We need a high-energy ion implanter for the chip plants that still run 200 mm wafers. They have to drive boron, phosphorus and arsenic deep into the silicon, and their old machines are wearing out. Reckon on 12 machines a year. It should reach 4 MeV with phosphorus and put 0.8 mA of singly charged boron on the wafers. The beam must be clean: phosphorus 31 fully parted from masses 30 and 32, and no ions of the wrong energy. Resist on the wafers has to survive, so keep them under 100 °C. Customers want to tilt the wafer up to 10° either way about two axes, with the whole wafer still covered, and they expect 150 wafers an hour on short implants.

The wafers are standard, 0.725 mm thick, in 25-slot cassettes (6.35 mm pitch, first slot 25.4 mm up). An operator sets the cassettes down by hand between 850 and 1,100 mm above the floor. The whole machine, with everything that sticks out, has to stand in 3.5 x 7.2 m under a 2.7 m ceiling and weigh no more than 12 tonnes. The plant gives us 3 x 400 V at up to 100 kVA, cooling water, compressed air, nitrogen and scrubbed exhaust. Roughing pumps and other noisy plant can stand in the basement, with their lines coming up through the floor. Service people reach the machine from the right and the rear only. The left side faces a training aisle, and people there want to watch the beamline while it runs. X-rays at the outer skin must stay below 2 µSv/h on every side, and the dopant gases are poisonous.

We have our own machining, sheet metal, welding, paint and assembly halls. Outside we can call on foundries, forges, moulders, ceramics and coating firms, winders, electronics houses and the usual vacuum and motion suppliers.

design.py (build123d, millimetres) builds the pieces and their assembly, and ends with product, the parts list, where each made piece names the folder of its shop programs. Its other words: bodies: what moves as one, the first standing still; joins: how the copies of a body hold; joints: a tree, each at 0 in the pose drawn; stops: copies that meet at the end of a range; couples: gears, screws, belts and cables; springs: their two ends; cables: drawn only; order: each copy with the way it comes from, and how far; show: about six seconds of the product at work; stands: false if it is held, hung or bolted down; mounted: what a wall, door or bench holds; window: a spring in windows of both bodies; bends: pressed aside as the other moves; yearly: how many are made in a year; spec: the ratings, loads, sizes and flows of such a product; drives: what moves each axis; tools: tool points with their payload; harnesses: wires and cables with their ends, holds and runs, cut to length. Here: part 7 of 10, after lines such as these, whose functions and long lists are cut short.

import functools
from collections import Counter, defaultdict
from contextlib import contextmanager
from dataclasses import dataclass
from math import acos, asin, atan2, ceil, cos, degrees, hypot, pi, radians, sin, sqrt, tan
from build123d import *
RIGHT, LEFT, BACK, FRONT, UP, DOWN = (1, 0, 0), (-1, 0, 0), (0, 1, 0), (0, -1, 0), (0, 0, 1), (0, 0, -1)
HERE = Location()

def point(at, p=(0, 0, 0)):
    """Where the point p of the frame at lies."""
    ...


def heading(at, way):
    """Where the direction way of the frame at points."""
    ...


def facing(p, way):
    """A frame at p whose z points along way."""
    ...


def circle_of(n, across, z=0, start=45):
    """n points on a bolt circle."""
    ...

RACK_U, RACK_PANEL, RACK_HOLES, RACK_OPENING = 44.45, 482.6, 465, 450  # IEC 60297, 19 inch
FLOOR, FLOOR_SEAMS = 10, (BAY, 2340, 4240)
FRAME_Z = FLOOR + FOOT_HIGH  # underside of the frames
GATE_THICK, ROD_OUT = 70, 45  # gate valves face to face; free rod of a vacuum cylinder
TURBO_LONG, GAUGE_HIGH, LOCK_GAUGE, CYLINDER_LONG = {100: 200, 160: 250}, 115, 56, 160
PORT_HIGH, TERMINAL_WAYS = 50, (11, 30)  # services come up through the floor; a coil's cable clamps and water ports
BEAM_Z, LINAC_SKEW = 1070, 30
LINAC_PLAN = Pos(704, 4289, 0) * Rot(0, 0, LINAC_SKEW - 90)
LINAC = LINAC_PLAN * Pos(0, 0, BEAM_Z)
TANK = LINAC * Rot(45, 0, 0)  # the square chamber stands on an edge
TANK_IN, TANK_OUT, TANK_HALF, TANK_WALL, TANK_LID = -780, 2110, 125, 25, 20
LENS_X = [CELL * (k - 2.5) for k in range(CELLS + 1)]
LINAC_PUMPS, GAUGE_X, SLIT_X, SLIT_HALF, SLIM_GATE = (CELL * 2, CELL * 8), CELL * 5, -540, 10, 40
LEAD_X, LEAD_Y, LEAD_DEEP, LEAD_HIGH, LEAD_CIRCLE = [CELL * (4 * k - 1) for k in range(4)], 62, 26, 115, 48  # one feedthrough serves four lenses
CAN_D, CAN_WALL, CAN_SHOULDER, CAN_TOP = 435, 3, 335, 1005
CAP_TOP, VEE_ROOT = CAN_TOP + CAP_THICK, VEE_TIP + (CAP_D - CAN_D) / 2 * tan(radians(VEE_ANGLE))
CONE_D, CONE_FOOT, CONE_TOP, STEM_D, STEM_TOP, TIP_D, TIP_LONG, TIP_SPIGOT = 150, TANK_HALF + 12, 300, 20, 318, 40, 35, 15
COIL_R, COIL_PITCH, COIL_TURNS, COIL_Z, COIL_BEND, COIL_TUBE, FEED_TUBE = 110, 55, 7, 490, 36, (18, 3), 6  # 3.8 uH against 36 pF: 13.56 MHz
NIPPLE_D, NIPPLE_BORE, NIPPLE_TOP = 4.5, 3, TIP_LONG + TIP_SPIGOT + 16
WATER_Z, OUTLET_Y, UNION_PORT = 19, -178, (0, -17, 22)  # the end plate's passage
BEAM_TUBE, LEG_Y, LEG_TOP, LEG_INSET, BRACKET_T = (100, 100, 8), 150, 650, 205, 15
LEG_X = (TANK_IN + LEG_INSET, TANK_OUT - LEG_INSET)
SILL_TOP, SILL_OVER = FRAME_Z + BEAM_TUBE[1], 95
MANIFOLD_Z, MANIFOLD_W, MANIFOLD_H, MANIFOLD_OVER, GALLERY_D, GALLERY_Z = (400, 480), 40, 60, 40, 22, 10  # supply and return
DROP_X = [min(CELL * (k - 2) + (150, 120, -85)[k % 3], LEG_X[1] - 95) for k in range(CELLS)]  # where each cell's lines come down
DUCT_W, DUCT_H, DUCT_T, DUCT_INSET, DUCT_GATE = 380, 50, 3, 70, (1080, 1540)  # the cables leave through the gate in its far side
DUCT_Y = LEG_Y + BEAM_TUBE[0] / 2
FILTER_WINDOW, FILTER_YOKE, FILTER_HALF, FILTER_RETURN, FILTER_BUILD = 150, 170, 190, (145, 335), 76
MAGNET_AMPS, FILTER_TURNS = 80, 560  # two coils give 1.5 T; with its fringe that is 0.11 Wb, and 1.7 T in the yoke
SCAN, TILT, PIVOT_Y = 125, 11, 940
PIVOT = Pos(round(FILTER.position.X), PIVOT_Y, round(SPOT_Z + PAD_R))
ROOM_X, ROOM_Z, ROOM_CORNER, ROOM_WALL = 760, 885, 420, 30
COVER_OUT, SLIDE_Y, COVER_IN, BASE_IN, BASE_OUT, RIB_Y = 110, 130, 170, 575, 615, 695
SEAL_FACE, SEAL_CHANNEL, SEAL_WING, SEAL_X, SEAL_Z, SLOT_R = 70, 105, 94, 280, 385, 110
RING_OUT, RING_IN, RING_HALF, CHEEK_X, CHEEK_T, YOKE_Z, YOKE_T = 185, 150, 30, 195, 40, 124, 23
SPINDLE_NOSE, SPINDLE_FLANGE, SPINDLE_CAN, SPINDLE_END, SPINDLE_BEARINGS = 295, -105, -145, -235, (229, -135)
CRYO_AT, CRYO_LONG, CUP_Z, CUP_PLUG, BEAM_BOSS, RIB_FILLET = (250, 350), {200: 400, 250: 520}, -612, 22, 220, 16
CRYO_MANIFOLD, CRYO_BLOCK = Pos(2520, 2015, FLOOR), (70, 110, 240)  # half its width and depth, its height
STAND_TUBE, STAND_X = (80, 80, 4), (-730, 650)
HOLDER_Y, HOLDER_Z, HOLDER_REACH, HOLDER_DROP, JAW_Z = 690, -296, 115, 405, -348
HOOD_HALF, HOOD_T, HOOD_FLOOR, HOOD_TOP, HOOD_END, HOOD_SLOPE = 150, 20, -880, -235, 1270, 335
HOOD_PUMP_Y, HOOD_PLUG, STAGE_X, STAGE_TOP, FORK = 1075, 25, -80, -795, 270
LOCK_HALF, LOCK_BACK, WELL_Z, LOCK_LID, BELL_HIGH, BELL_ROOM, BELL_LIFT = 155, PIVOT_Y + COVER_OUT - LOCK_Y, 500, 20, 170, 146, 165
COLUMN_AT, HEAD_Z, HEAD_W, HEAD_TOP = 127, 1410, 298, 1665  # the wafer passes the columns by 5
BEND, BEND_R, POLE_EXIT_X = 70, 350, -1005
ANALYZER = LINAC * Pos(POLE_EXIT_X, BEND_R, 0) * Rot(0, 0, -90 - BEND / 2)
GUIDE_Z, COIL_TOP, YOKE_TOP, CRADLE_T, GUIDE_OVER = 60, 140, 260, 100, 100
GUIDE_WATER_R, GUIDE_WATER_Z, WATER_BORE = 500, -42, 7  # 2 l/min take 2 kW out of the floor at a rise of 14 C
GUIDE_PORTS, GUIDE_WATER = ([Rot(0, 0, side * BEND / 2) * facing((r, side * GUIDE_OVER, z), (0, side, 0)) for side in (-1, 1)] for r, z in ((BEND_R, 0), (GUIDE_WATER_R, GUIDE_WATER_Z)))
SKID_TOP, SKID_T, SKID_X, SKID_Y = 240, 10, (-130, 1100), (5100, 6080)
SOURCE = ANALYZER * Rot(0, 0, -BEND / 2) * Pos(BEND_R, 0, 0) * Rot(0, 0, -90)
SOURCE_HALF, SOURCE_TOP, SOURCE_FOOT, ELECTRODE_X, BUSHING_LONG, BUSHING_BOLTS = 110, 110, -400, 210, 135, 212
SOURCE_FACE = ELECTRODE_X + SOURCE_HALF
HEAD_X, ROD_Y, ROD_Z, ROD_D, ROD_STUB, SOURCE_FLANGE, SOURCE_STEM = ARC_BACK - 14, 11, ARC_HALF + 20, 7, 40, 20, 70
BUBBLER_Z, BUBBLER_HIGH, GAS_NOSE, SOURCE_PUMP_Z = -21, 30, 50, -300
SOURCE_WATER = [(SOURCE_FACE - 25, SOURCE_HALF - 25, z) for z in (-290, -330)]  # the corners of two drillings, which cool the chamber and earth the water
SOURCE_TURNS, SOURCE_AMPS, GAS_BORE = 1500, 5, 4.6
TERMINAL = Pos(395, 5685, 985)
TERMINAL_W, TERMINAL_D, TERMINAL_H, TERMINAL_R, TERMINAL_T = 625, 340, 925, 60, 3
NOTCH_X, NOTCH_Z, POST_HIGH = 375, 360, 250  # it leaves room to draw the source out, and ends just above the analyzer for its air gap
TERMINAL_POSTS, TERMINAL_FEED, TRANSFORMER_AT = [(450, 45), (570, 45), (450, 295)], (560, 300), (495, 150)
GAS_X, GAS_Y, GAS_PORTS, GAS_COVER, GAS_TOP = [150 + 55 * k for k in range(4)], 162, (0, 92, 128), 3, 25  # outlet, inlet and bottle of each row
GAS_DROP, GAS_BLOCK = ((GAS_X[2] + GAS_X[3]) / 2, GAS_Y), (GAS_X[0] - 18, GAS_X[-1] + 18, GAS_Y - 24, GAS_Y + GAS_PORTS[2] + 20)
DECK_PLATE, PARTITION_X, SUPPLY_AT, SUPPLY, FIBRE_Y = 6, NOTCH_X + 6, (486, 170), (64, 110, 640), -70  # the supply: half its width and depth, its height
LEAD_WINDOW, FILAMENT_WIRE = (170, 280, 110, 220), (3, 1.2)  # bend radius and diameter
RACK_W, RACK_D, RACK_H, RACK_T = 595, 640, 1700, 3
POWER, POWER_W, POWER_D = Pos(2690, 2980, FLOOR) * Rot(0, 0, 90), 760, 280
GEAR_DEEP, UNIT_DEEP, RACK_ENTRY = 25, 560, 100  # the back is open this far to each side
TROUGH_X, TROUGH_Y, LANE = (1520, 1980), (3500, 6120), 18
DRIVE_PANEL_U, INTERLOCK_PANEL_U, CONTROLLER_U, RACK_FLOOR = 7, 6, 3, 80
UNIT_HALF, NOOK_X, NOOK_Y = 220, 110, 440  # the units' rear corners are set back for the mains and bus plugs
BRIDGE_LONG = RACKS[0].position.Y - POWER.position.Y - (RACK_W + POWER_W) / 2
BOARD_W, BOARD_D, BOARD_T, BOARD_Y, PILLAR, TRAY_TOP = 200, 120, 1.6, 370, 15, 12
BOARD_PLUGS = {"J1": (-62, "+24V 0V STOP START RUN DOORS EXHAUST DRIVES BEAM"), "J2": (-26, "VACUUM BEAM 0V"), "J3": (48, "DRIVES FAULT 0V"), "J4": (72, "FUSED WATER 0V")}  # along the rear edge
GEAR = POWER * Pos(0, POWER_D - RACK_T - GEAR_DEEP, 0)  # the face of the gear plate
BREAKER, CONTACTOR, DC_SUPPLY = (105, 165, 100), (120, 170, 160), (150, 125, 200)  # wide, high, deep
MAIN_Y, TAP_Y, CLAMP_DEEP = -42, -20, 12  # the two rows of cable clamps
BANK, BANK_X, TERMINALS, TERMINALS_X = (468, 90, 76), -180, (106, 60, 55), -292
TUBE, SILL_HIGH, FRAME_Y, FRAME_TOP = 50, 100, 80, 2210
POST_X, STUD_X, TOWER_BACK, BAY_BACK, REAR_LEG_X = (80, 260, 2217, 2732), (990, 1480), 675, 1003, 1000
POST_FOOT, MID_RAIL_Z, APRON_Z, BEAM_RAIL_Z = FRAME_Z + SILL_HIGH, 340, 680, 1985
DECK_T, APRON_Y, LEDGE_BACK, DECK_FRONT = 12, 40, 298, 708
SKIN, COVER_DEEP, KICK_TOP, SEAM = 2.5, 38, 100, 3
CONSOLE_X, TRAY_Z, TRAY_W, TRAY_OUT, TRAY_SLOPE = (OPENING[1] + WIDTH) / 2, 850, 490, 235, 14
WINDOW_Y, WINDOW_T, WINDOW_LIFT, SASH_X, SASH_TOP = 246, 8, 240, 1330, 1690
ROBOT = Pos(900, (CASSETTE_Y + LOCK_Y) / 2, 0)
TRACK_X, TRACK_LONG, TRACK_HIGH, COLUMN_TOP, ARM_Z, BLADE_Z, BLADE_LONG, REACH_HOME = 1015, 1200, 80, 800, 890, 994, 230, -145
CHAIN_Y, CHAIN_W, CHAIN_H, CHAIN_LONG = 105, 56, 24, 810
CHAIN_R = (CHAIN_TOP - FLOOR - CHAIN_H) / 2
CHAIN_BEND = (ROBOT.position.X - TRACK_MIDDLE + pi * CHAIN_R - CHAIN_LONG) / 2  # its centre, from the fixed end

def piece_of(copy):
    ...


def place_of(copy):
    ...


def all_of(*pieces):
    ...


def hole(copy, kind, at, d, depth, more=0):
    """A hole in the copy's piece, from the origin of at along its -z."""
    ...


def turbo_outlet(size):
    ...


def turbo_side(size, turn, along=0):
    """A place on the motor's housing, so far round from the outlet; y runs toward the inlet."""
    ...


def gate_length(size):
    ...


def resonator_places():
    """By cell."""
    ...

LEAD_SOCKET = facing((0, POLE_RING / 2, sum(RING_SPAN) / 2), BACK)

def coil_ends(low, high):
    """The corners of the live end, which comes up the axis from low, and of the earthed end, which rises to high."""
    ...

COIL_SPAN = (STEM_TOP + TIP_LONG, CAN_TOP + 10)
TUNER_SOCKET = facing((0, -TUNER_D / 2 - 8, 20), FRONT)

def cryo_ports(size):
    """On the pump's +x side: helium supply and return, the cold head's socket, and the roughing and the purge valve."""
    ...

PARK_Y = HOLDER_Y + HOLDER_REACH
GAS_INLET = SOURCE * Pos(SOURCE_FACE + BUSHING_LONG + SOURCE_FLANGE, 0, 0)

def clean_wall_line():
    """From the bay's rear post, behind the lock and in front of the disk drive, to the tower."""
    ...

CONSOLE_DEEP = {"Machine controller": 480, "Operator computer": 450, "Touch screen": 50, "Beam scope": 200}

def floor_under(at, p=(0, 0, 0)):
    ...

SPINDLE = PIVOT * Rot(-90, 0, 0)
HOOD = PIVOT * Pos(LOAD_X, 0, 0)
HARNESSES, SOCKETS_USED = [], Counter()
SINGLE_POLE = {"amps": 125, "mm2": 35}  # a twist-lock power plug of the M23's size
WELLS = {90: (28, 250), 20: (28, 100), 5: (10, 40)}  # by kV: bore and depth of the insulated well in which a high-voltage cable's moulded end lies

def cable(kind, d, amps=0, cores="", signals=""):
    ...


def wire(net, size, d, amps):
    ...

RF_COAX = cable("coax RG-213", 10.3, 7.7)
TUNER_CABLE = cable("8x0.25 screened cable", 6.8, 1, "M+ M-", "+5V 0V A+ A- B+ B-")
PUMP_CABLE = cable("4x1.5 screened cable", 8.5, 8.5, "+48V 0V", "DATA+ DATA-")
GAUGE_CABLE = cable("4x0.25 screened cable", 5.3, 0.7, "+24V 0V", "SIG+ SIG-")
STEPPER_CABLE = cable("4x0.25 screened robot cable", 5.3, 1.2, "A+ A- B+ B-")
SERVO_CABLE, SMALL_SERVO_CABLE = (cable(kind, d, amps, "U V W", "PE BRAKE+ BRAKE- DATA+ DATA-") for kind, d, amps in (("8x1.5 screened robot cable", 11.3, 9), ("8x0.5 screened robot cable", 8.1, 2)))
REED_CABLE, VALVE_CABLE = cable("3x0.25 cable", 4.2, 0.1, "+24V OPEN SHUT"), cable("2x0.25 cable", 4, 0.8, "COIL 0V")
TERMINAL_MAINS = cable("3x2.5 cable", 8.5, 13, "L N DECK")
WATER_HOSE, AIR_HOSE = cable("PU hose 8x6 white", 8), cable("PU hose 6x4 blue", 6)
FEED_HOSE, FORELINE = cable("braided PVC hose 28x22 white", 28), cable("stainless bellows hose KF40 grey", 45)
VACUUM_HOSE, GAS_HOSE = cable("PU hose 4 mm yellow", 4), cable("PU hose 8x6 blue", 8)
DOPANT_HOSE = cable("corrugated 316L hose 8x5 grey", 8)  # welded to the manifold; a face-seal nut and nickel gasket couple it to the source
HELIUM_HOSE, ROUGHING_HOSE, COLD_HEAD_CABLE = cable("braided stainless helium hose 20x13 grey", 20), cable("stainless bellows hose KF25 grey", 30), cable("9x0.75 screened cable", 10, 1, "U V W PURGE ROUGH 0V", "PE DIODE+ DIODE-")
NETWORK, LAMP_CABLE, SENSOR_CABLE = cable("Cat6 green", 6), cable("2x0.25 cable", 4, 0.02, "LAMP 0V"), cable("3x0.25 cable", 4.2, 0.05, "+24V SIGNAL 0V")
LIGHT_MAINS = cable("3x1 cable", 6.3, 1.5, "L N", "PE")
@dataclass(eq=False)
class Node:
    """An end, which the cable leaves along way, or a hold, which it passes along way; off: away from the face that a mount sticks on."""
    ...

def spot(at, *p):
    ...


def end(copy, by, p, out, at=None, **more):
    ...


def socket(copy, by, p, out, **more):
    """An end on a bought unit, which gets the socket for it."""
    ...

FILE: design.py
def well(copy, kilovolts, p, out):
    """The way into a high-voltage well and the end on its floor."""
    bore, deep = WELLS[kilovolts]
    mouth = facing(p, out)
    hole(copy, "clear", place_of(copy) * mouth, bore, deep)
    return [spot(place_of(copy) * mouth, 0, 0, 40), end(copy, "mould", point(mouth, (0, 0, -deep)), out, fitted_in_place=True)]


def hold(at, p, along):
    return Node({"along": heading(at, along)}, spot(at, *p), Vector(*heading(at, along)), Vector())


def mount(copy, p, off, along, at=None, **more):
    """A tie on a bonded mount."""
    node = hold(at := at or place_of(copy), p, along)
    return Node({"by": "glue", "on": copy, **node.entry, **more}, node.at, node.way, Vector(*heading(at, off)))


def cut_length(points, radius):
    """Along the points, with rounded corners."""
    legs = [b - a for a, b in zip(points, points[1:])]
    length = sum(leg.length for leg in legs)
    for u, v in zip(legs, legs[1:]):
        if (half := radians(u.get_angle(v)) / 2) > 0.01:
            length -= 2 * min(radius * tan(half), u.length / 2, v.length / 2) * (1 - half / tan(half))
    return ceil(length - 0.01)


def harness(name, *lines, dressed=False, after="Terminal row-1"):
    """Each line is (cable or wire, its way). Most are laid once the racks stand, before the loader and the walls go up."""
    names, passing, spans, entry = {}, defaultdict(list), {}, {"name": name, "after": after, "ends": {}, "holds": {}, "runs": [], "wires": [], "cables": []}
    for kind, way in lines:
        stops = [k for k, item in enumerate(way) if isinstance(item, Node)]
        for node in (way[k] for k in stops):
            names.setdefault(node, f"{'x' if node.off is None else 'h'}{len(names) + 1}")
            passing[node].append(kind["d"])
        for a, b in zip(stops, stops[1:]):
            spans.setdefault((way[a], way[b]), (way[a + 1:b], []))[1].append(kind["d"])
        load, source = names[way[0]], names[way[-1]]
        if "net" in kind:
            entry["wires"].append([kind["net"], f"{source}.1", f"{load}.1", kind["size"], kind["amps"]])
        else:
            entry["cables"].append({**kind, "from": source, "to": load})
    across = lambda sizes: hypot(*sizes) * (1.2 if len(sizes) > 1 else 1)
    centre = lambda node: node.at if node.off is None else node.at + node.off * (across(passing[node]) / 2 + 0.2)
    for node, label in names.items():
        entry["ends" if node.off is None else "holds"][label] = node.entry if "board" in node.entry else {"at": point(HERE, centre(node)), **node.entry}
    for (a, b), (points, sizes) in spans.items():
        radius = 6 * max(sizes)
        lead = min(radius, (centre(b) - centre(a)).length / 3) if a.way.dot(b.way) * (-1 if b.off is None else 1) > 0 else radius
        points = [centre(a) + a.way * lead, *points, centre(b) + b.way * (lead if b.off is None else -lead)]
        words = {"in": a.entry["on"]} if a.entry.get("on") == b.entry.get("on") in (LINAC_DUCT, TROUGH) else {"dressed": True} if dressed else {"cover": "ties"} if len(sizes) > 1 else {}
        words = {"chain": True, "in": CHAIN} if b.entry.get("on") == CHAIN else words
        entry["runs"].append({"via": [names[a], cut_length([centre(a), *points, centre(b)], radius), *(point(HERE, p) for p in points), names[b]], **words})
    HARNESSES.append(entry)


# ---- The ways to the racks and to the water

LINAC_DUCT, TROUGH, SKID, CHAIN, CONTROLLER = "Linac duct-1", "Cable trough-1", "Source skid-1", "Energy chain-1", "Beamline controller-1"
LANES = sorted([*(DROP_X[cell] for cell in resonator_places()), *LEAD_X, *LINAC_PUMPS, GAUGE_X])


def rear(unit, by, deep=UNIT_DEEP, **more):
    """Through the rack's opening to the next free socket on the back of a unit; by is its plug, or the kilovolts of its well."""
    k, units = SOCKETS_USED[unit], {"RF amplifier": 5, "Servo amplifier": 5, "Beamline controller": CONTROLLER_U}.get(piece_of(unit), 4)
    x, z = 38 * (2 - k % 5), units * RACK_U - 22 - 30 * (k // 5)
    SOCKETS_USED[unit] += 1
    if by in WELLS:
        return [spot(place_of(unit), x, RACK_D + 75, z - 8), *well(unit, by, (x, deep, z), BACK)]
    return [spot(place_of(unit), x, RACK_D + (75 if by == "M23" else 45), z - 8), socket(unit, by, (x, deep, z), BACK, **more)]


def on_floor(x, y, along=BACK, **more):
    return mount(floor_under(HERE, (x, y, 0)), (x, y, FLOOR), UP, along, HERE, **more)


def in_trough(lane, y):
    return mount(TROUGH, (TROUGH_X[0] + LANE * (lane + 1), y, FLOOR + DUCT_T), UP, BACK, HERE, after=TROUGH)


def up_to(unit, lane, side=-1):
    """From its lane in the trough, up beside the rack's opening."""
    rack = min(all_of("Rack left side" if side < 0 else "Rack right side"), key=lambda copy: (place_of(copy).position - place_of(unit).position).length)
    at, level = place_of(rack), place_of(unit).position.Z - FLOOR - 110
    SOCKETS_USED[rack] += 1
    x = side * (RACK_ENTRY + 6 + 16 * SOCKETS_USED[rack])
    leave, foot = in_trough(lane, at.position.Y + x - 200), spot(at, x, RACK_D + 20, 85)
    return [leave, Vector(leave.at.X + 20, foot.Y - 40, 55), *(mount(rack, (x, RACK_D, z), BACK, UP) for z in (180, level) if z == 180 or z > 300)]


def by_duct(x, y, unit):
    """From above the linac's duct, through its gate and across the floor."""
    lane, floor = LANES.index(x), SILL_TOP + DUCT_T
    gate = mount(LINAC_DUCT, (slot := DUCT_GATE[0] + 30 + 20 * lane, DUCT_Y - 15, floor), UP, BACK, LINAC_PLAN)
    way = 1 if slot > x else -1
    track = DUCT_Y - 125 - LANE * (lane if way > 0 else len(LANES) - 1 - lane)
    along = [mount(LINAC_DUCT, (place, track, floor), UP, (way, 0, 0), LINAC_PLAN) for place in (x + 150 * way, slot - 130 * way)] if abs(slot - x) > 350 else [spot(LINAC_PLAN, slot, 0, floor + 20)]
    entry = in_trough(lane, TROUGH_Y[0] + 250)
    over = (entry.at.X - gate.at.X) / gate.way.X
    return [spot(LINAC_PLAN, x, y, 360), spot(LINAC_PLAN, x, track if len(along) > 1 else 0, 270), *along, gate, gate.at + gate.way * over - Vector(0, 0, min(0.4 * over, 120)), entry, *up_to(unit, lane)]


def from_front(k, unit):
    """Into the trough's front end."""
    return [on_floor(2100 + 40 * k, 3150), in_trough(len(LANES) + k, TROUGH_Y[0] + 50), *up_to(unit, len(LANES) + k)]


def over_skid(k, unit):
    """The injector's lines take the lanes that the resonators' have left."""
    lane, y = LANES.index(DROP_X[k]), 5480 - 24 * k
    return [mount(SKID, (SKID_X[1] - 60, y, SKID_TOP), UP, RIGHT, HERE), Vector(TROUGH_X[0] - 60, y, 100), Vector(in_trough(lane, y).at.X - 20, y + 40, 70), Vector(in_trough(lane, y).at.X, y + 140, 45), *up_to(unit, lane, 1)]


def water_port(copy, at, deep, **more):
    """A push-in fitting M8 x 1 at z = 0 of at."""
    hole(copy, "tap", place_of(copy) * at, 8, deep, 1)
    return end(copy, "fitting", point(at), heading(at, UP), **more)


def water(x, side):
    """Ends in a supply and a return port of the manifolds."""
    return [water_port(manifold, facing((x, (1 + side) * MANIFOLD_W / 2, GALLERY_Z), (0, side, 0)), MANIFOLD_W / 2) for manifold in all_of("Water manifold")]


def air_ends(cylinder, at, apart=14, through=None):
    """Hose and reed switch cable of a cylinder whose ports lie at z = 0 of at; through: the plate that it stands on."""
    ends = []
    for kind, by, x in ((AIR_HOSE, "fitting", -apart / 2), (REED_CABLE, "M8 3", apart / 2)):
        ends.append((kind, socket(cylinder, by, point(at, (x, 0, 0)), heading(at, UP))))
        if through:
            hole(through, "clear", place_of(cylinder) * at * Pos(x, 0, DECK_T), 13, DECK_T)
    return ends


def air_lines(cylinder, at, way):
    return [(kind, [load, *way, *rear(CONTROLLER, load.entry["by"])]) for kind, load in air_ends(cylinder, at)]


def gate_back(size, thick):
    return facing((gate_length(size), 0, thick / 2), RIGHT)


def wire_pump(pump, size, valve, way, turn, to_valve, vent=None):
    """Its drive unit works the foreline valve and the vent valve, from two sockets that lie so far round from the outlet."""
    output = lambda along: socket(pump, "M8 3", point(at := turbo_side(size, turn, along)), heading(at, UP))
    harness(f"{pump} drive", (PUMP_CABLE, [socket(pump, "M17", (0, 0, TURBO_LONG[size]), UP), *way, *rear(CONTROLLER, "M17")]),
            (VALVE_CABLE, [output(-10), *to_valve, socket(valve, "M8 3", (100, 0, 68), UP)]),
            *([(VALVE_CABLE, [socket(vent, "M8 3", (0, -12, 44), UP), output(12)])] if vent else []))
    harness(f"{pump} foreline", (FORELINE, [end(pump, "fitting", point(turbo_outlet(size), (0, 0, PORT_HIGH)), RIGHT), end(valve, "fitting", (0, 0, 80 + PORT_HIGH), UP)]))


def wire_gauge(name, gauge, way):
    harness(name, (GAUGE_CABLE, [socket(gauge, "M12 4", (0, 0, GAUGE_HIGH), UP), *way, *rear(CONTROLLER, "M12 4")]))


def wire_magnet(name, blocks, tie, to_supply, supply, to_water, port_x):
    """Current and water pass the upper and the lower coil in series."""
    clamp, port = TERMINAL_WAYS
    lift = heading(place_of(blocks[0]), UP)[2] > 0
    tap = lambda k, by, z: end(blocks[k], by, (15, 25, z if lift else -z), BACK, after=blocks[k])
    lead = lambda net, colour: wire(f"{name} {net}", f"35 mm2 {colour}", 10.1, MAGNET_AMPS)
    harness(name, (lead("link", "black"), [tap(0, "ferrule", -clamp), tap(1, "ferrule", clamp)]), (WATER_HOSE, [tap(0, "fitting", -port), tap(1, "fitting", port)]),
            *((lead(net, colour), [tap(k, "ferrule", (-1) ** k * clamp), *tie, *to_supply, *rear(supply, "M23", **SINGLE_POLE)]) for k, (net, colour) in enumerate((("+", "red"), ("-", "black")))),
            *((WATER_HOSE, [tap(k, "fitting", (-1) ** k * port), *tie, *to_water, source]) for k, source in enumerate(water(port_x, 1))))


# ---- Linac

def feed_tube(coil):
    """PFA tube 6 x 4, drawn through the conductor before tip and union are soldered on: 2 l/min take 3 kW away at a rise of 21 C."""
    live, earthed = (FilletPolyline(*line, radius=COIL_BEND).wire() for line in coil_ends(STEM_TOP + NIPPLE_TOP, COIL_SPAN[1]))
    turns, at = Edge.make_helix(COIL_PITCH, COIL_PITCH * COIL_TURNS, COIL_R, (0, 0, COIL_Z)), place_of(coil)
    stations = [(way, k / n) for way, n in ((live, 10), (turns, 6 * COIL_TURNS), (earthed, 6)) for k in range(n)] + [(earthed, 1)]
    return {"d": FEED_TUBE, "finish": "white plastic", "through": [["frame", point(at, way @ t), heading(at, way % t)] for way, t in stations]}


def wire_resonator(n, cell, at):
    x, amplifier, side, skew = DROP_X[cell], f"RF amplifier-{n}", 1 if cell % 3 == 1 else -1, at * Rot(0, 0, -26)
    y, local = LEG_Y + 70 + 130 * side, functools.partial(spot, at)
    past_neck = ([local(-110, -200, 270), local(-150, -110, 190), local(-150, 200, 190)], [local(-105, -215, 300)], [local(-85, -225, 250), local(-85, -225, -120)])[cell % 3]
    trunk = [*(mount(f"Resonator can-{n}", (0, -CAN_D / 2, z), FRONT, DOWN, skew) for z in (860, 420)), *past_neck, hold(LINAC_PLAN, (x, y, 590), DOWN)]
    onward, (supply, drain) = by_duct(x, y, amplifier), water(x, side)
    harness(f"Resonator {n}",
            (RF_COAX, [end(f"RF jack-{n}", "M23", (0, 0, 24), UP), local(-100, -130, CAP_TOP + 150), local(-100, -235, CAP_TOP), *trunk, *onward, *rear(amplifier, "M23")]),
            (TUNER_CABLE, [socket(f"Tuner motor-{n}", "M12 8", TUNER_SOCKET.position, FRONT), local(-70, -235, CAP_TOP + 15), *trunk, *onward, *rear(amplifier, "M12 8")]),
            (WATER_HOSE, [end(f"Coil union-{n}", "fitting", UNION_PORT, FRONT), local(-COIL_R, -230, CAP_TOP + 15), *trunk, supply]),
            (WATER_HOSE, [end(f"End plate-{n}", "fitting", (-COIL_R, OUTLET_Y, WATER_Z), FRONT), *trunk, drain]))


def wire_lenses(n, x):
    """One cable and one feedthrough serve the eight pole pairs of four lenses."""
    feedthrough, nets, lines = f"Lens feedthrough-{n + 1}", [], []
    for k, (u, v, _) in enumerate(circle_of(8, LEAD_CIRCLE)):
        poles, way = f"Lens poles-{8 * n + k + 1}", LENS_X[4 * n + k // 2] + (-1) ** k * LEAD_SOCKET.position.Z
        nets.append(f"Q{4 * n + k // 2 + 1}{'+-'[k % 2]}")
        level = -55 - abs(way - x) / 10
        lines.append((cable("1x0.5 PTFE high-voltage cable 30 kV white", 2.8, 0.001, nets[-1]), [end(poles, "screw", LEAD_SOCKET.position, BACK), spot(TANK, way, 86, 0), spot(TANK, way, 86, level),
                                                                         spot(TANK, x + u, LEAD_Y - v, level), end(feedthrough, "screw", (u, v, -LEAD_DEEP), DOWN)]))
    harness(f"Lens leads {n + 1}", *lines, dressed=True, after=feedthrough)
    harness(f"Lens cable {n + 1}", (cable("8x0.5 screened high-voltage cable 25 kV orange", 13, 0.001, " ".join(nets)),
                                    [*well(feedthrough, 20, (0, 0, LEAD_HIGH), UP)[::-1], spot(LINAC_PLAN, x, 300, 760), mount("Water manifold-2", (x, MANIFOLD_W, -15), BACK, DOWN),
                                     *by_duct(x, 260, "Lens supply-1"), *rear("Lens supply-1", 20)]))


def wire_linac():
    down = lambda x, y: [spot(LINAC_PLAN, x, y, 660), mount("Water manifold-2", (x, MANIFOLD_W, -15), BACK, DOWN), *by_duct(x, 260, CONTROLLER)]
    for n, (cell, at) in enumerate(resonator_places().items(), 1):
        wire_resonator(n, cell, at)
    for n, x in enumerate(LEAD_X):
        wire_lenses(n, x)
    for n, x in enumerate(LINAC_PUMPS, 1):
        wire_pump(f"Linac turbopump-{n}", 160, f"Roughing valve-{n + 2}", down(x, 370), -45, [spot(LINAC_PLAN, x + 330, 500, 760), spot(LINAC_PLAN, x + 500, 470, 400)], "Lock valve-3" if n == 1 else None)
    wire_gauge("Linac gauge", "Ion gauge-2", down(GAUGE_X, 310))
    for n, name in enumerate(("Water supply", "Water return"), 1):
        harness(name, (FEED_HOSE, [end(f"Water port-{n + k}", "fitting", (0, 0, PORT_HIGH), UP) for k in (0, 2)]))


# ---- Energy filter

def wire_energy_filter():
    wire_magnet("Energy magnet", ["Coil terminal-1", "Coil terminal-2"], [mount("Filter return-1", (-FILTER_HALF, 215, -110), LEFT, (0, 0.6, -0.8))],
                [Vector(2150, 2520, 800), Vector(2130, 2540, 60), on_floor(2100, 2750), *from_front(0, "Magnet supply-2")], "Magnet supply-2", [spot(LINAC_PLAN, 2200, 400, 700)], LEG_X[1] - 45)
    flag, down = "Flag actuator-1", [hold(HERE, (2340, 1700, 800), DOWN), Vector(2340, 1720, 50), on_floor(2330, 1900), on_floor(2330, 2450)]
    way = [*down, *from_front(1, CONTROLLER)]
    harness("Beam gate and flag", *air_lines("Beam valve-1", gate_back(100, GATE_THICK), way), *air_lines(flag, Pos(7, -12, CYLINDER_LONG), way),
            (cable("coax RG-58", 5, 0.01), [socket(flag, "BNC", (-15, -12, CYLINDER_LONG), UP), *way, *rear(CONTROLLER, "BNC")]),
            *((WATER_HOSE, [socket(flag, "fitting", (x, 12, CYLINDER_LONG), UP), *down, Vector(2270, 2680, 40), spot(LINAC_PLAN, LEG_X[1] - 70, 380, 200), port]) for x, port in zip((-9, 9), water(LEG_X[1] - 70, 1))))


# ---- Injector

def wire_terminal():
    """All of it floats at the extraction voltage. Leads, gas and water come off the source's flange before it is drawn out."""
    supply, (half, _, high), at = "Source supply-1", SUPPLY, functools.partial(spot, TERMINAL)
    y0, y1, z0, z1 = LEAD_WINDOW
    outputs = [socket(supply, "M23", (-half, y - SUPPLY_AT[1], z - DECK_PLATE), LEFT, **SINGLE_POLE) for y, z in ((y0 + 30, z1 - 30), (y1 - 30, z1 - 30), (y1 - 30, z0 + 30), (y0 + 30, z0 + 30))]
    loads = [*(end(rod, "screw", (0, 0, ROD_STUB), UP) for rod in all_of("Source feedthrough")), end("Source flange-1", "screw", (0, -45, -35), RIGHT, GAS_INLET)]
    heavy, light = (lambda net: wire(net, "10 mm2 red silicone", 6.5, 60)), (lambda net: wire(net, "2.5 mm2 white silicone", 4, 7))
    nose = end("Source body-1", "fitting", (GAS_NOSE, 0, 0), RIGHT, GAS_INLET)
    harness("Source leads", *((kind, [load, output]) for kind, load, output in zip((heavy("FIL+"), heavy("FIL-"), light("CATHODE"), light("ARC+")), loads, outputs)),
            (DOPANT_HOSE, [nose, spot(GAS_INLET, 130, 30, 20), spot(GAS_INLET, 120, 60, 130), at(*GAS_DROP, NOTCH_Z - 90), end("Manifold cover-1", "fitting", (*GAS_DROP, 0), DOWN)]), after="@terminal")
    y = GAS_Y + GAS_PORTS[1] / 2
    controls = [(GAUGE_CABLE, [socket(load, "M12 4", (0, 0, 130), UP), *(at(along, y + u, high + 130 + v) for along in (x, PARTITION_X + 25)), socket(supply, "M12 4", (4 * v, y - SUPPLY_AT[1] + 4 * u, high), UP)])
                for load, x, (u, v, _) in zip(all_of("Flow controller"), GAS_X, circle_of(4, 14))]
    secondary = [at(SUPPLY_AT[0] + 45, SUPPLY_AT[1] - 10, high + 190), at(*TERMINAL_FEED, high + 190), end("Isolation transformer-1", "lead", (*TERMINAL_FEED, 0), UP, TERMINAL)]
    harness("Terminal", *controls, (TERMINAL_MAINS, [socket(supply, "M17", (45, -10, high), UP, fitted_in_place=True), *secondary]), after="@terminal")


def wire_source_water(tie):
    """Guide, chamber and source are cooled in series. The two hoses to the live source hang free: 0.7 m of deionised water hold off 90 kV at 0.4 mA."""
    chamber, at, (supply, drain) = "Source chamber-1", functools.partial(spot, SOURCE), water(-400, 1)
    leaves, enters = (water_port("Analyzer guide-1", mouth, 12, after="Analyzer guide-1") for mouth in GUIDE_WATER)
    sides = [water_port(chamber, facing((x, SOURCE_HALF, z), BACK), 12) for x, _, z in SOURCE_WATER]
    faces = [water_port(chamber, facing((SOURCE_FACE, y, z), RIGHT), 12) for _, y, z in SOURCE_WATER]
    loops = [[end("Source bubbler-1", "fitting", (0, side, BUBBLER_HIGH), UP), at(reach, side + 15, BUBBLER_Z - 10), at(reach, y, z), port] for side, reach, (_, y, z), port in zip((6, -6), (580, 600), SOURCE_WATER, faces)]
    under_linac = [spot(LINAC, TANK_IN - 50, BEND_R - GUIDE_WATER_R, -130), spot(LINAC_PLAN, TANK_IN - 20, -100, 420), spot(LINAC_PLAN, TANK_IN + 10, 330, 330), spot(LINAC_PLAN, -420, 340, 330)]
    ways = ([enters, *under_linac, supply], [leaves, at(165, 160, -90), at(165, 190, -260), at(280, 200, -290), sides[0]], *loops,
            [sides[1], at(300, 180, -380), at(420, 110, SKID_TOP + 90 - BEAM_Z), at(470, -50, SKID_TOP + 50 - BEAM_Z), tie, Vector(520, 5200, SKID_TOP + 15), spot(LINAC_PLAN, -560, 360, 290), spot(LINAC_PLAN, -380, 370, 400), drain])
    harness("Source water", *((WATER_HOSE, way) for way in ways))

def wire_injector():
    under_source = lambda k: mount(SKID, (520 - 22 * k, 5620, SKID_TOP), UP, FRONT, HERE)
    from_source = lambda k, unit: [under_source(k - 4), Vector(520 - 22 * (k - 4), 5480 - 24 * k, SKID_TOP + 10), *over_skid(k, unit)]
    down_tank = lambda k, x, unit: [*(mount("Isolation transformer-1", (x, -200, z), FRONT, DOWN) for z in (420, 170)), *over_skid(k, unit)]
    low = lambda x, y: spot(SOURCE, x, y, SKID_TOP + 90 - BEAM_Z)
    high_voltage, feedthrough, supply = "Extraction supply-1", "Suppression feedthrough-1", "Source supply-1"
    wire_terminal()
    harness("Earthing", (cable("4x0.5 cable", 5.7, 1.5, "LIFT 0V", "+24V EARTHED"),
                         [socket("Earthing switch-1", "M12 4", (28, -25, 0), FRONT), spot(TERMINAL, TERMINAL_W + 10, -80, -280), *down_tank(0, 100, CONTROLLER), *rear(CONTROLLER, "M12 4")]))
    harness("Extraction", (cable("high-voltage coax 100 kV red", 11, 0.04), [end("Terminal deck-1", "screw", (TRANSFORMER_AT[0] + 15, 35, 0), DOWN, after=supply), *down_tank(1, 15, high_voltage), *rear(high_voltage, 90)]))  # its screen ends at the tank
    harness("Terminal link", (cable("duplex fibre orange", 5), [socket(supply, "LC", (0, FIBRE_Y, 0), DOWN, after=supply), spot(TERMINAL, 400, 95, -150), spot(TERMINAL, 395, -50, -220), *down_tank(2, -100, CONTROLLER), *rear(CONTROLLER, "LC")]))
    through_skid = lambda y: [spot(place_of("Roughing valve-2"), 100, y, SKID_TOP + z) for z in (150, 20)]
    hole(SKID, "clear", place_of("Roughing valve-2") * Pos(100, 20, SKID_TOP - FLOOR), 80, SKID_T)
    wire_pump("Source turbopump-1", 100, "Roughing valve-2", [Vector(760, 5420, 620), Vector(820, 5420, 270), *over_skid(3, CONTROLLER)], 45, through_skid(0), "Lock valve-4")
    vents = [socket(f"Lock valve-{n}", "fitting", (0, -70, 28), FRONT) for n in (3, 4)]
    nitrogen = [end("Gas regulator-3", "fitting", (x, 0, 2 * PORT_HIGH), UP) for x in (-11, 11)]
    harness("Beamline vent", (GAS_HOSE, [vents[0], nitrogen[0]]),
            (GAS_HOSE, [vents[1], Vector(730, 5560, 640), *through_skid(45), spot(place_of("Roughing valve-2"), 100, 45, 110), Vector(850, 5600, 30), *(on_floor(950, y, FRONT) for y in (5450, 5150)), Vector(1100, 5040, 30), Vector(1330, 4780, 200), nitrogen[1]]))
    wire_source_water(under_source(0))
    wire_gauge("Source gauge", "Ion gauge-3", [low(500, 30), *from_source(5, CONTROLLER)])
    way = [mount(SKID, (476, 5830, SKID_TOP), UP, FRONT, HERE), *from_source(6, CONTROLLER)]
    motors = [*(socket(stage, "M8 4", (35, -40, 12), FRONT) for stage in all_of("Electrode stage")), socket("Tilt drive-1", "M8 4", (24, 55, 0), RIGHT)]
    harness("Manipulator", *((STEPPER_CABLE, [motor, spot(SOURCE, 400, y, -700), *way, *rear(CONTROLLER, "M8 4")]) for motor, y in zip(motors, (-80, 35, 55))))
    harness("Source magnet", (cable("2x1 cable", 6.1, SOURCE_AMPS, "COIL+ COIL-"), [end("Source coil-1", "lead", (0, 36, 0), DOWN), low(340, 230), *from_source(7, "Magnet supply-1"), *rear("Magnet supply-1", "M17")]))
    harness("Suppression lead", (wire("SUPPRESS", "0.5 mm2 white PTFE flex", 1.4, 0.01),
                                 [end("Suppression electrode-1", "screw", (0, 15, -48), DOWN), spot(SOURCE, ELECTRODE_X + 40, 20, -180), end(feedthrough, "screw", (0, 0, -38), DOWN)]), after=feedthrough)
    harness("Suppression", (cable("high-voltage coax RG-59 red", 6.1, 0.01), [*well(feedthrough, 5, (0, 0, 80), UP)[::-1], low(210, 200), *from_source(8, high_voltage), *rear(high_voltage, 5)]))
    wire_magnet("Analyzer", ["Coil terminal-3", "Coil terminal-4"], [mount("Analyzer yoke-2", (10, 175, 20 - YOKE_TOP), Vector(-1, 4, 0).normalized(), DOWN, ANALYZER)],
                [Vector(620, 5240, 290), *over_skid(9, "Magnet supply-1")], "Magnet supply-1", [spot(LINAC_PLAN, -700, 330, 590)], -460)
    harness("Source gate", *air_lines("Source valve-1", gate_back(63, SLIM_GATE), [hold(LINAC, (TANK_IN - 20, 330, -120), DOWN), Vector(680, 5210, 280), *over_skid(10, CONTROLLER)]))


# ---- End station and loader

MACHINE, LAST_CONSOLE_UNIT = "Machine controller-1", "Beam scope-1"


def tower(by):
    """The next free socket on the machine controller's back."""
    k = SOCKETS_USED[MACHINE]
    SOCKETS_USED[MACHINE] += 1
    return [socket(MACHINE, by, (180 - 36 * (k // 3), CONSOLE_DEEP[piece_of(MACHINE)], 40 + 45 * (k % 3)), BACK)]


def to_tower(name, way, *loads):
    """Each load is (cable, its end, its own way before the common one)."""
    harness(name, *((kind, [load, *own, *way, *tower(load.entry["by"])]) for kind, load, *own in loads), after=LAST_CONSOLE_UNIT)


def wire_disk_drive():
    """The slide's cables and hoses hang in a loop under the chamber."""
    amplifier, at = "Servo amplifier-1", functools.partial(spot, PIVOT)
    under = mount("Chamber floor-1", (236, 480, -ROOM_Z - ROOM_WALL), DOWN, BACK, PIVOT)
    loop = [mount("Seal plate-1", (236, SEAL_FACE, 20 - SEAL_Z), FRONT, DOWN), at(236, 40, -1110), at(236, 300, -1110), at(236, 370, -940), under]
    way, onward = [Vector(2150, 1750, 420), Vector(2290, 1900, 60), on_floor(2370, 2100), on_floor(2370, 2450)], from_front(2, amplifier)
    outlet = Rot(0, 0, 20) * facing((85, 0, SPINDLE_CAN - 45), RIGHT)
    hole("Spindle housing-1", "clear", SPINDLE * outlet * Pos(0, 0, 13), 25, 16)
    cover = [mount("Chamber cover-1", (540, COVER_OUT, z), FRONT, DOWN) for z in (450, -200, -800)]
    loads = ([socket("Spin stator-1", "M17", outlet.position, heading(outlet, UP)), at(280, -175, -90), at(310, -60, -170), at(240, 40, -240), *loop],
             [socket("Alpha drive-1", "M17", (44, 0, 140), RIGHT), *loop],
             [socket("Beta drive-1", "M17", (34, 0, 105), RIGHT), at(200, -30, 290), at(225, -130, 200), mount("Bearing cheek-2", (CHEEK_T / 2, -80, 0), FRONT, DOWN), *loop],
             [socket("Scan motor-1", "M17", (0, -72, 160), FRONT), at(440, -160, 740), at(540, -40, 640), *cover, at(540, 90, -1010), at(300, 300, -1000), under])
    hoses = ([at(210, -240, -80), at(260, -80, -180), at(236, 40, -260)], [at(-130, -270, -150), at(100, -200, -260), at(236, 20, -270)])
    harness("Disk drive", *((SERVO_CABLE, [*load, *way, *onward, *rear(amplifier, "M17", 330)]) for load in loads),
            *((WATER_HOSE, [socket("Water union-1", "fitting", (42 * side, 0, 32), (side, 0, 0)), *hose, *loop, *way, Vector(2330, 2750, 40), spot(LINAC_PLAN, LEG_X[1], 420, 200), port])
              for side, hose, port in zip((1, -1), hoses, water(LEG_X[1] - 20, 1))))
    way = [at(-50, -70, -760), mount("Chamber cover-1", (-90, COVER_OUT, -ROOM_Z + 20), FRONT, DOWN), at(-90, 110, -990), at(-90, 230, -990),
           mount("Chamber floor-1", (-90, 480, -ROOM_Z - ROOM_WALL), DOWN, BACK, PIVOT), Vector(1830, 1700, 480), Vector(1850, 1950, 70),
           mount("Filter sole-1", (-250, -200, 20), UP, BACK), Vector(1880, 2400, 45), spot(LINAC_PLAN, LEG_X[1] + 130, 330, 150)]
    harness("Dose cup water", *((WATER_HOSE, [socket("Cup feedthrough-1", "fitting", (-12, y, CUP_PLUG), UP), *way, port]) for y, port in zip((-8, 8), water(LEG_X[1] + 10, 1))))


def wire_hood():
    feedthrough, side, at = "Hood feedthrough-1", "Hood drive side-1", functools.partial(spot, HOOD)
    pins = [end(feedthrough, "solder", (u, v, -LEAD_DEEP), DOWN) for u, v, _ in circle_of(4, 18, 90)]
    root, tip = Vector(0, 22, -20), Vector(0, HOLDER_REACH + 16, JAW_Z + 20)
    rise = (root - tip).normalized()
    arm = [mount("Holder arm-1", tip + (root - tip) * part, (0, rise.Z, -rise.Y), rise) for part in (0.25, 0.9)]
    jaws = [(cable("2x0.25 PTFE cable", 3.6, 0.4, f"{net} 0V"), [end(f"Jaw slide-{n}", "lead", (-11, 0, 20), LEFT), *arm, at(10, HOLDER_Y + 50, HOLDER_Z + 10), at(60, HOLDER_Y + 110, HOLDER_Z - 10), pins[n]])
            for n, net in enumerate(("JAW1", "JAW2", "HOOK"), 1)]
    wall = [mount(side, (HOOD_HALF, y, z), LEFT, (0, -0.6, 0.8), HOOD) for y, z in ((1090, -660), (880, -380))]
    harness("Hood leads", (cable("4x0.25 PTFE cable", 4, 2, "A+ A- B+ B-"), [end("Shuttle stage-1", "lead", (0, PARK_Y + FORK + 90, STAGE_TOP - 15), UP), *wall, at(HOOD_HALF - 45, 830, -320), pins[0]]), *jaws, after=feedthrough)
    tie = lambda x: mount("Stand tie-1", (x, PIVOT_Y + BASE_IN - 42, FRAME_Z + STAND_TUBE[1]), UP, FRONT, HERE)
    down = [mount(side, (HOOD_HALF + HOOD_T, 890, z), RIGHT, DOWN, HOOD) for z in (-560, -820)] + [Vector(1600, 1820, 200)]
    to_tower("Hood", [tie(1700), Vector(1720, 1170, 30), on_floor(2150, 1150, RIGHT), Vector(2560, 1100, 40), on_floor(2620, 900, FRONT)],
             (cable("8x0.25 screened cable", 6.8, 2, "A+ A- B+ B- JAW1 JAW2 HOOK 0V"), socket(feedthrough, "M12 8", (0, 0, HOOD_PLUG), UP), at(290, 860, -400), *down),
             (SMALL_SERVO_CABLE, socket("Holder drive-1", "M17", (0, 31, 135), BACK), at(280, 900, -400), *down),
             *((*line, at(-30, 780, 200), at(200, 930, -200), *down) for line in air_ends("Cryo valve-1", gate_back(250, GATE_THICK))),
             *((*line, Vector(2060, 1980, 300), Vector(1750, 1750, 170)) for line in air_ends("Hood valve-1", gate_back(200, GATE_THICK))),
             *((*line, Vector(1420, 1730, 230)) for line in air_ends("Vacuum cylinder-1", Pos(0, 0, CYLINDER_LONG))))
    to_tower("Dose and pressure", [on_floor(2540, 900, FRONT)],
             (GAUGE_CABLE, socket("Ion gauge-1", "M12 4", (0, 0, GAUGE_HIGH), UP), Vector(2330, 1770, 1420), *(mount("Chamber base-1", (480, RIB_Y, z), BACK, DOWN) for z in (-260, -860)), Vector(2400, 1640, 160), tie(2420)),
             (VALVE_CABLE, socket("Roughing valve-1", "M8 3", (120, 0, 40), RIGHT), Vector(2090, 1400, 500), Vector(2090, 1560, 200), tie(2100), Vector(2120, 1250, 25), Vector(2500, 1200, 25)),
             (cable("coax RG-59", 6.1, 0.01), socket("Cup feedthrough-1", "BNC", (12, 0, CUP_PLUG), UP), Vector(1960, 860, 700), Vector(1990, 900, 100), Vector(2100, 1080, 20), on_floor(2300, 1090, RIGHT), Vector(2520, 1060, 30)))


def wire_cryopumps():
    """Each pump has helium supply and return, the cable to its cold head, valves and diode, a roughing line and a nitrogen purge."""
    kinds, manifold, (half, _, high) = (HELIUM_HOSE, HELIUM_HOSE, COLD_HEAD_CABLE, ROUGHING_HOSE, GAS_HOSE), "Cryo manifold-1", CRYO_BLOCK
    joint = lambda kind, *place: socket(place[0], "M17", *place[1:]) if kind is COLD_HEAD_CABLE else end(place[0], "fitting", *place[1:])
    top = [(x, y, high) for x, y in ((45, 80), (0, 80), (-45, 80), (35, -75), (-35, -75))]
    side = [(-half, y, z) for y, z in ((50, 70), (-10, 70), (-75, 70), (20, 190), (-60, 190))]
    lines = []
    for pump, size, ports, out in (("Chamber cryopump-1", 250, top, UP), ("Hood cryopump-1", 200, side, LEFT)):
        for kind, coupling, port in zip(kinds, cryo_ports(size), ports):
            load, source = joint(kind, pump, coupling, RIGHT), joint(kind, manifold, port, out)
            corner = [Vector(source.at.X, load.at.Y, load.at.Z - 150)] if out == UP else []
            lines.append((kind, [load, *corner, source]))
    harness("Cryopump lines", *lines)


def wire_loader():
    def along_floor(k, x):
        return [on_floor(x, 800 + 35 * k, RIGHT), on_floor(2150, 800 + 35 * k, RIGHT), Vector(2320 + 35 * k, 790 + 30 * k, 80)]
    hole("Clean wall-1", "clear", facing((clean_wall_line()[1][0] + 2, 900, HEAD_Z - 60), RIGHT), 25, 4)
    to_tower("Bell", [mount("Chamber cover-1", (-SEAL_X - 35, -10, -400), FRONT, DOWN), Vector(1610, 920, 60), *along_floor(4, 1780)],
             *((*line, Vector(1490, 900, HEAD_Z - 60), Vector(1605, 900, HEAD_Z - 60)) for line in air_ends("Bell cylinder-1", Rot(0, 0, -45) * Rot(180, 0, 0), 48, "Lock head-1")))
    hole("Rear deck-1", "clear", place_of("Aligner-1") * Pos(0, 82, 0), 40, DECK_T)
    to_tower("Aligner", [*(mount("Rear leg-1", (TUBE / 2, 0, z), RIGHT, DOWN) for z in (680, 140)), Vector(1040, 1000, 20), *along_floor(5, 1200)],
             (TUNER_CABLE, socket("Aligner-1", "M12 8", (0, 90, 0), DOWN)), (VACUUM_HOSE, socket("Aligner-1", "fitting", (0, 72, 0), DOWN)))
    well = [mount("Lock well-1", (LOCK_HALF, -110, -150), RIGHT, DOWN), Vector(1640, 770, 120)]
    to_tower("Load lock", along_floor(2, 1850), (SMALL_SERVO_CABLE, socket("Elevator cylinder-1", "M17", (40, -70, 380), RIGHT)),
             *((VALVE_CABLE, socket(valve, "M8 3", (0, -50, 44), UP), *well) for valve in all_of("Lock valve")[:2]),
             (GAUGE_CABLE, socket("Lock gauge-1", "M8 4", (0, -15, 40), FRONT), *well))
    outlets = ((FORELINE, end("Roughing valve-1", "fitting", (0, 0, 80 + PORT_HIGH), UP)), (cable("PU hose 12x8 grey", 12), socket("Lock valve-1", "fitting", (0, -70, 28), FRONT)))
    for name, (kind, outlet), port in zip(("Chamber roughing", "Lock roughing"), outlets, all_of("Foreline port")):
        harness(name, (kind, [outlet, end(port, "fitting", (0, 0, PORT_HIGH), UP)]))
    to_tower("Robot track", along_floor(0, 1950), (SMALL_SERVO_CABLE, socket("Robot track-1", "M17", (TRACK_LONG / 2, 42, 35), RIGHT)))
    rails = [mount(rail, (SASH_X, FRAME_Y + TUBE / 2, z), BACK, DOWN, HERE) for rail, z in (("Front rail-2", APRON_Z + TUBE / 2), ("Front rail-1", MID_RAIL_Z))]
    to_tower("Window", [*rails, Vector(1360, 130, 30), on_floor(1550, 200, RIGHT), Vector(1750, 220, 20), on_floor(1770, 600), Vector(1780, 830, 20), *along_floor(1, 1900)],
             *air_ends("Sash cylinder-1", Pos(0, 25, 0) * Rot(0, 0, 90) * Rot(180, 0, 0), 16, "Cassette ledge-1"),
             *((SENSOR_CABLE, socket(sensor, "M8 3", (0, 0, 40), UP)) for sensor in all_of("Cassette sensor")))
    at, arm = functools.partial(spot, ROBOT), functools.partial(spot, place_of("Robot arm-1"))
    side, tow = mount("Robot column-1", (70, 0, 350), RIGHT, DOWN), [mount("Robot column-1", (100, CHAIN_Y - 9, 110), BACK, DOWN), mount("Robot column-1", (8, CHAIN_Y, 0), DOWN, LEFT)]
    fixed = mount(CHAIN, (50, 0, 4), UP, RIGHT)
    fixed.entry["along"] = LEFT  # toward the chain's bend
    riser = [at(260, 0, 850), at(260, 0, 690), at(85, 0, 660), side]
    to_tower("Robot", [*tow, *(spot(place_of(CHAIN), CHAIN_BEND - CHAIN_R * sin(turn), 0, CHAIN_H / 2 + CHAIN_R * (1 + cos(turn))) for turn in (k * pi / 8 for k in range(9))), fixed,
                       on_floor(1500, 609, RIGHT), Vector(1700, 630, 20), Vector(1730, 890, 20), *along_floor(3, 1900)],
             (SMALL_SERVO_CABLE, socket("Robot column-1", "M17", (0, 70, 270), BACK), at(40, 190, 490), at(100, 130, 480)),
             *((SMALL_SERVO_CABLE, socket("Turn stator-1", "M12 8", (55, 0, z), RIGHT), *riser) for z in (9, 26)), (VACUUM_HOSE, socket("Turn stator-1", "fitting", (55, 0, 41), RIGHT), *riser))
    harness("Robot reach", (TUNER_CABLE, [socket("Reach module-1", "M12 8", (-110, 35, 17), BACK), arm(-55, 140, 14), arm(0, 110, -5), end("Turn rotor-1", "lead", (0, 24, 55), BACK)]),
            (VACUUM_HOSE, [socket("Reach module-1", "fitting", (-70, -35, 17), FRONT), arm(-35, -90, 14), arm(0, -70, -5), end("Turn rotor-1", "fitting", (0, -24, 54), FRONT)]), after="Reach module-1")


def wire_console():
    """The machine controller's upper sockets serve the tower and the fan."""
    computer, screen, scope = "Operator computer-1", "Touch screen-1", "Beam scope-1"
    back = lambda unit, by, x, z: socket(unit, by, (x, CONSOLE_DEEP[piece_of(unit)], z), BACK)
    post = lambda n, *heights: [mount(f"Loader post-{n + 4}", (POST_X[1 + n] - (-1) ** n * TUBE / 2, TOWER_BACK, z), (-(-1) ** n, 0, 0), DOWN, HERE) for z in heights]
    mains, data, keys = post(1, 1550, 1200, 780), post(2, 1550, 1200, 780), functools.partial(spot, place_of("Keyboard tray-1"))
    ceiling = [mount("Clean ceiling-1", (x, 540, 5), UP, RIGHT) for x in (1850, 2200)]
    harness("Console mains", (LIGHT_MAINS, [socket("Filter fan-1", "M12 power", (587.5, -47.5, 40), RIGHT), *ceiling, Vector(2310, 560, 2010), Vector(2270, 660, 1800), *mains, back(MACHINE, "M12 power", -170, 380)]),
            (LIGHT_MAINS, [back(scope, "M12 power", -150, 50), *mains, back(MACHINE, "M12 power", -140, 380)]),
            (LIGHT_MAINS, [back(computer, "M12 power", -150, 80), mains[-1], back(MACHINE, "M12 power", -110, 380)]), after=LAST_CONSOLE_UNIT)
    rail = [mount("Front rail-3", (x, FRAME_Y, BEAM_RAIL_Z + TUBE / 2), UP, RIGHT, HERE) for x in (1600, 2050)]
    harness("Console data", (cable("coax RG-58", 5, 0.01), [back(scope, "BNC", 150, 50), *data, back(MACHINE, "BNC", 170, 380)]),
            (cable("4x0.25 cable yellow", 4.8, 0.2, "+24V 0V CLEAR1 CLEAR2"),
             [socket("Safety scanner-1", "M8 4", (40, 10, 10), RIGHT), Vector(1440, 45, 2025), *rail, Vector(2160, 150, 2030), Vector(2400, 200, 2030), Vector(2650, 560, 1850), *data, back(MACHINE, "M8 4", 110, 380)]),
            (NETWORK, [back(computer, "M12 8", 150, 80), data[-1], back(MACHINE, "M12 8", 140, 380)]),
            (cable("Cat6 with 24 V, green", 6, 1.7), [back(screen, "M12 8", 0, 40), Vector(CONSOLE_X, 620, 1250), back(computer, "M12 8", 0, 170)]), after=LAST_CONSOLE_UNIT)
    for wall in ("Keyboard tray-1", "Console cover-1"):
        hole(wall, "clear", place_of("Keyboard tray-1") * facing((0, SKIN, 19), BACK), 12, SKIN + 3)
    harness("Keyboard", (cable("USB cable", 3.5, 0.1), [end("Keyboard-1", "lead", (0, -45, 8), BACK), keys(0, 0, 18), *(mount(computer, (0, y, -8), DOWN, BACK, after=computer) for y in (40, 420)),
                                                       keys(0, 580, 22), socket(computer, "M8 4", (0, CONSOLE_DEEP["Operator computer"], 70), BACK, fitted_in_place=True)]), after="@front covers")


# ---- Power and interlocks

BOARD, CABINET, CONTROL_RACK, SERVO = "Interlock board-1", "Power cabinet-1", "Rack left side-3", "Servo amplifier-1"
PHASES = (("L1", "brown"), ("L2", "black"), ("L3", "grey"))


def gear(*p):
    return spot(GEAR, *p)


def clamps(copy, side, y=MAIN_Y):
    """The three clamps on the top (1) or the underside (-1) of the breaker or a contactor."""
    w, h, _ = CONTACTOR if piece_of(copy) == "Contactor" else BREAKER
    return [end(copy, "ferrule", (k * w / 3, y, side * (h / 2 - CLAMP_DEEP)), (0, 0, side)) for k in (-1, 0, 1)]


def ways(copy, x, side, pitch, y=MAIN_Y, **more):
    """Neighbouring terminals on the top or the underside of a unit on the gear plate."""
    high = {"Breaker bank": BANK, "Terminal row": TERMINALS, "Control supply": DC_SUPPLY, "Contactor": CONTACTOR}[piece_of(copy)][1]
    return end(copy, "ferrule", (x, y, place_of(copy).position.Z - FLOOR + side * high / 2), (0, 0, side), GEAR, pitch=pitch, row=heading(GEAR, RIGHT), **more)


def bank(x, side, pitch=10):
    return ways("Breaker bank-1", x, side, pitch)


def terminals(x, side, **more):
    return ways("Terminal row-1", x, side, 5.2, -35, **more)


def nook(unit, by, x, **more):
    """A socket in one of the unit's rear corners."""
    return socket(unit, by, (x, NOOK_Y, 65), BACK, **more)


def board_plug(ref):
    return Node({"board": BOARD, "ref": ref, "keyed": "coding pins"}, spot(place_of(BOARD), BOARD_PLUGS[ref][0], BOARD_D / 2 + 10, 6), Vector(*heading(place_of(BOARD), BACK)))


def overhead(y, racks):
    """From the power cabinet over the bridge, and under the tops of so many racks; y is the depth in a rack."""
    tops = [mount(f"Rack end-{k + 1}", (x, y, 0), DOWN, RIGHT) for k in range(racks) for x in (-150, 150)]
    return [*(mount("Cable bridge-1", (x, y, 0), UP, RIGHT) for x in (120, BRIDGE_LONG - 150)), *tops]


def to_loader(k):
    """Down the power cabinet's side and along the right wall to the tower."""
    y = 150 - 40 * k
    return [*(mount(CABINET, (RACK_T - POWER_W / 2, y, z), RIGHT, DOWN) for z in (700, 300)), spot(POWER, -290, y, 130), spot(POWER, -300, y, 8),
            *(on_floor(2660 + 20 * k, along, FRONT) for along in (2300, 1700, 1100))]
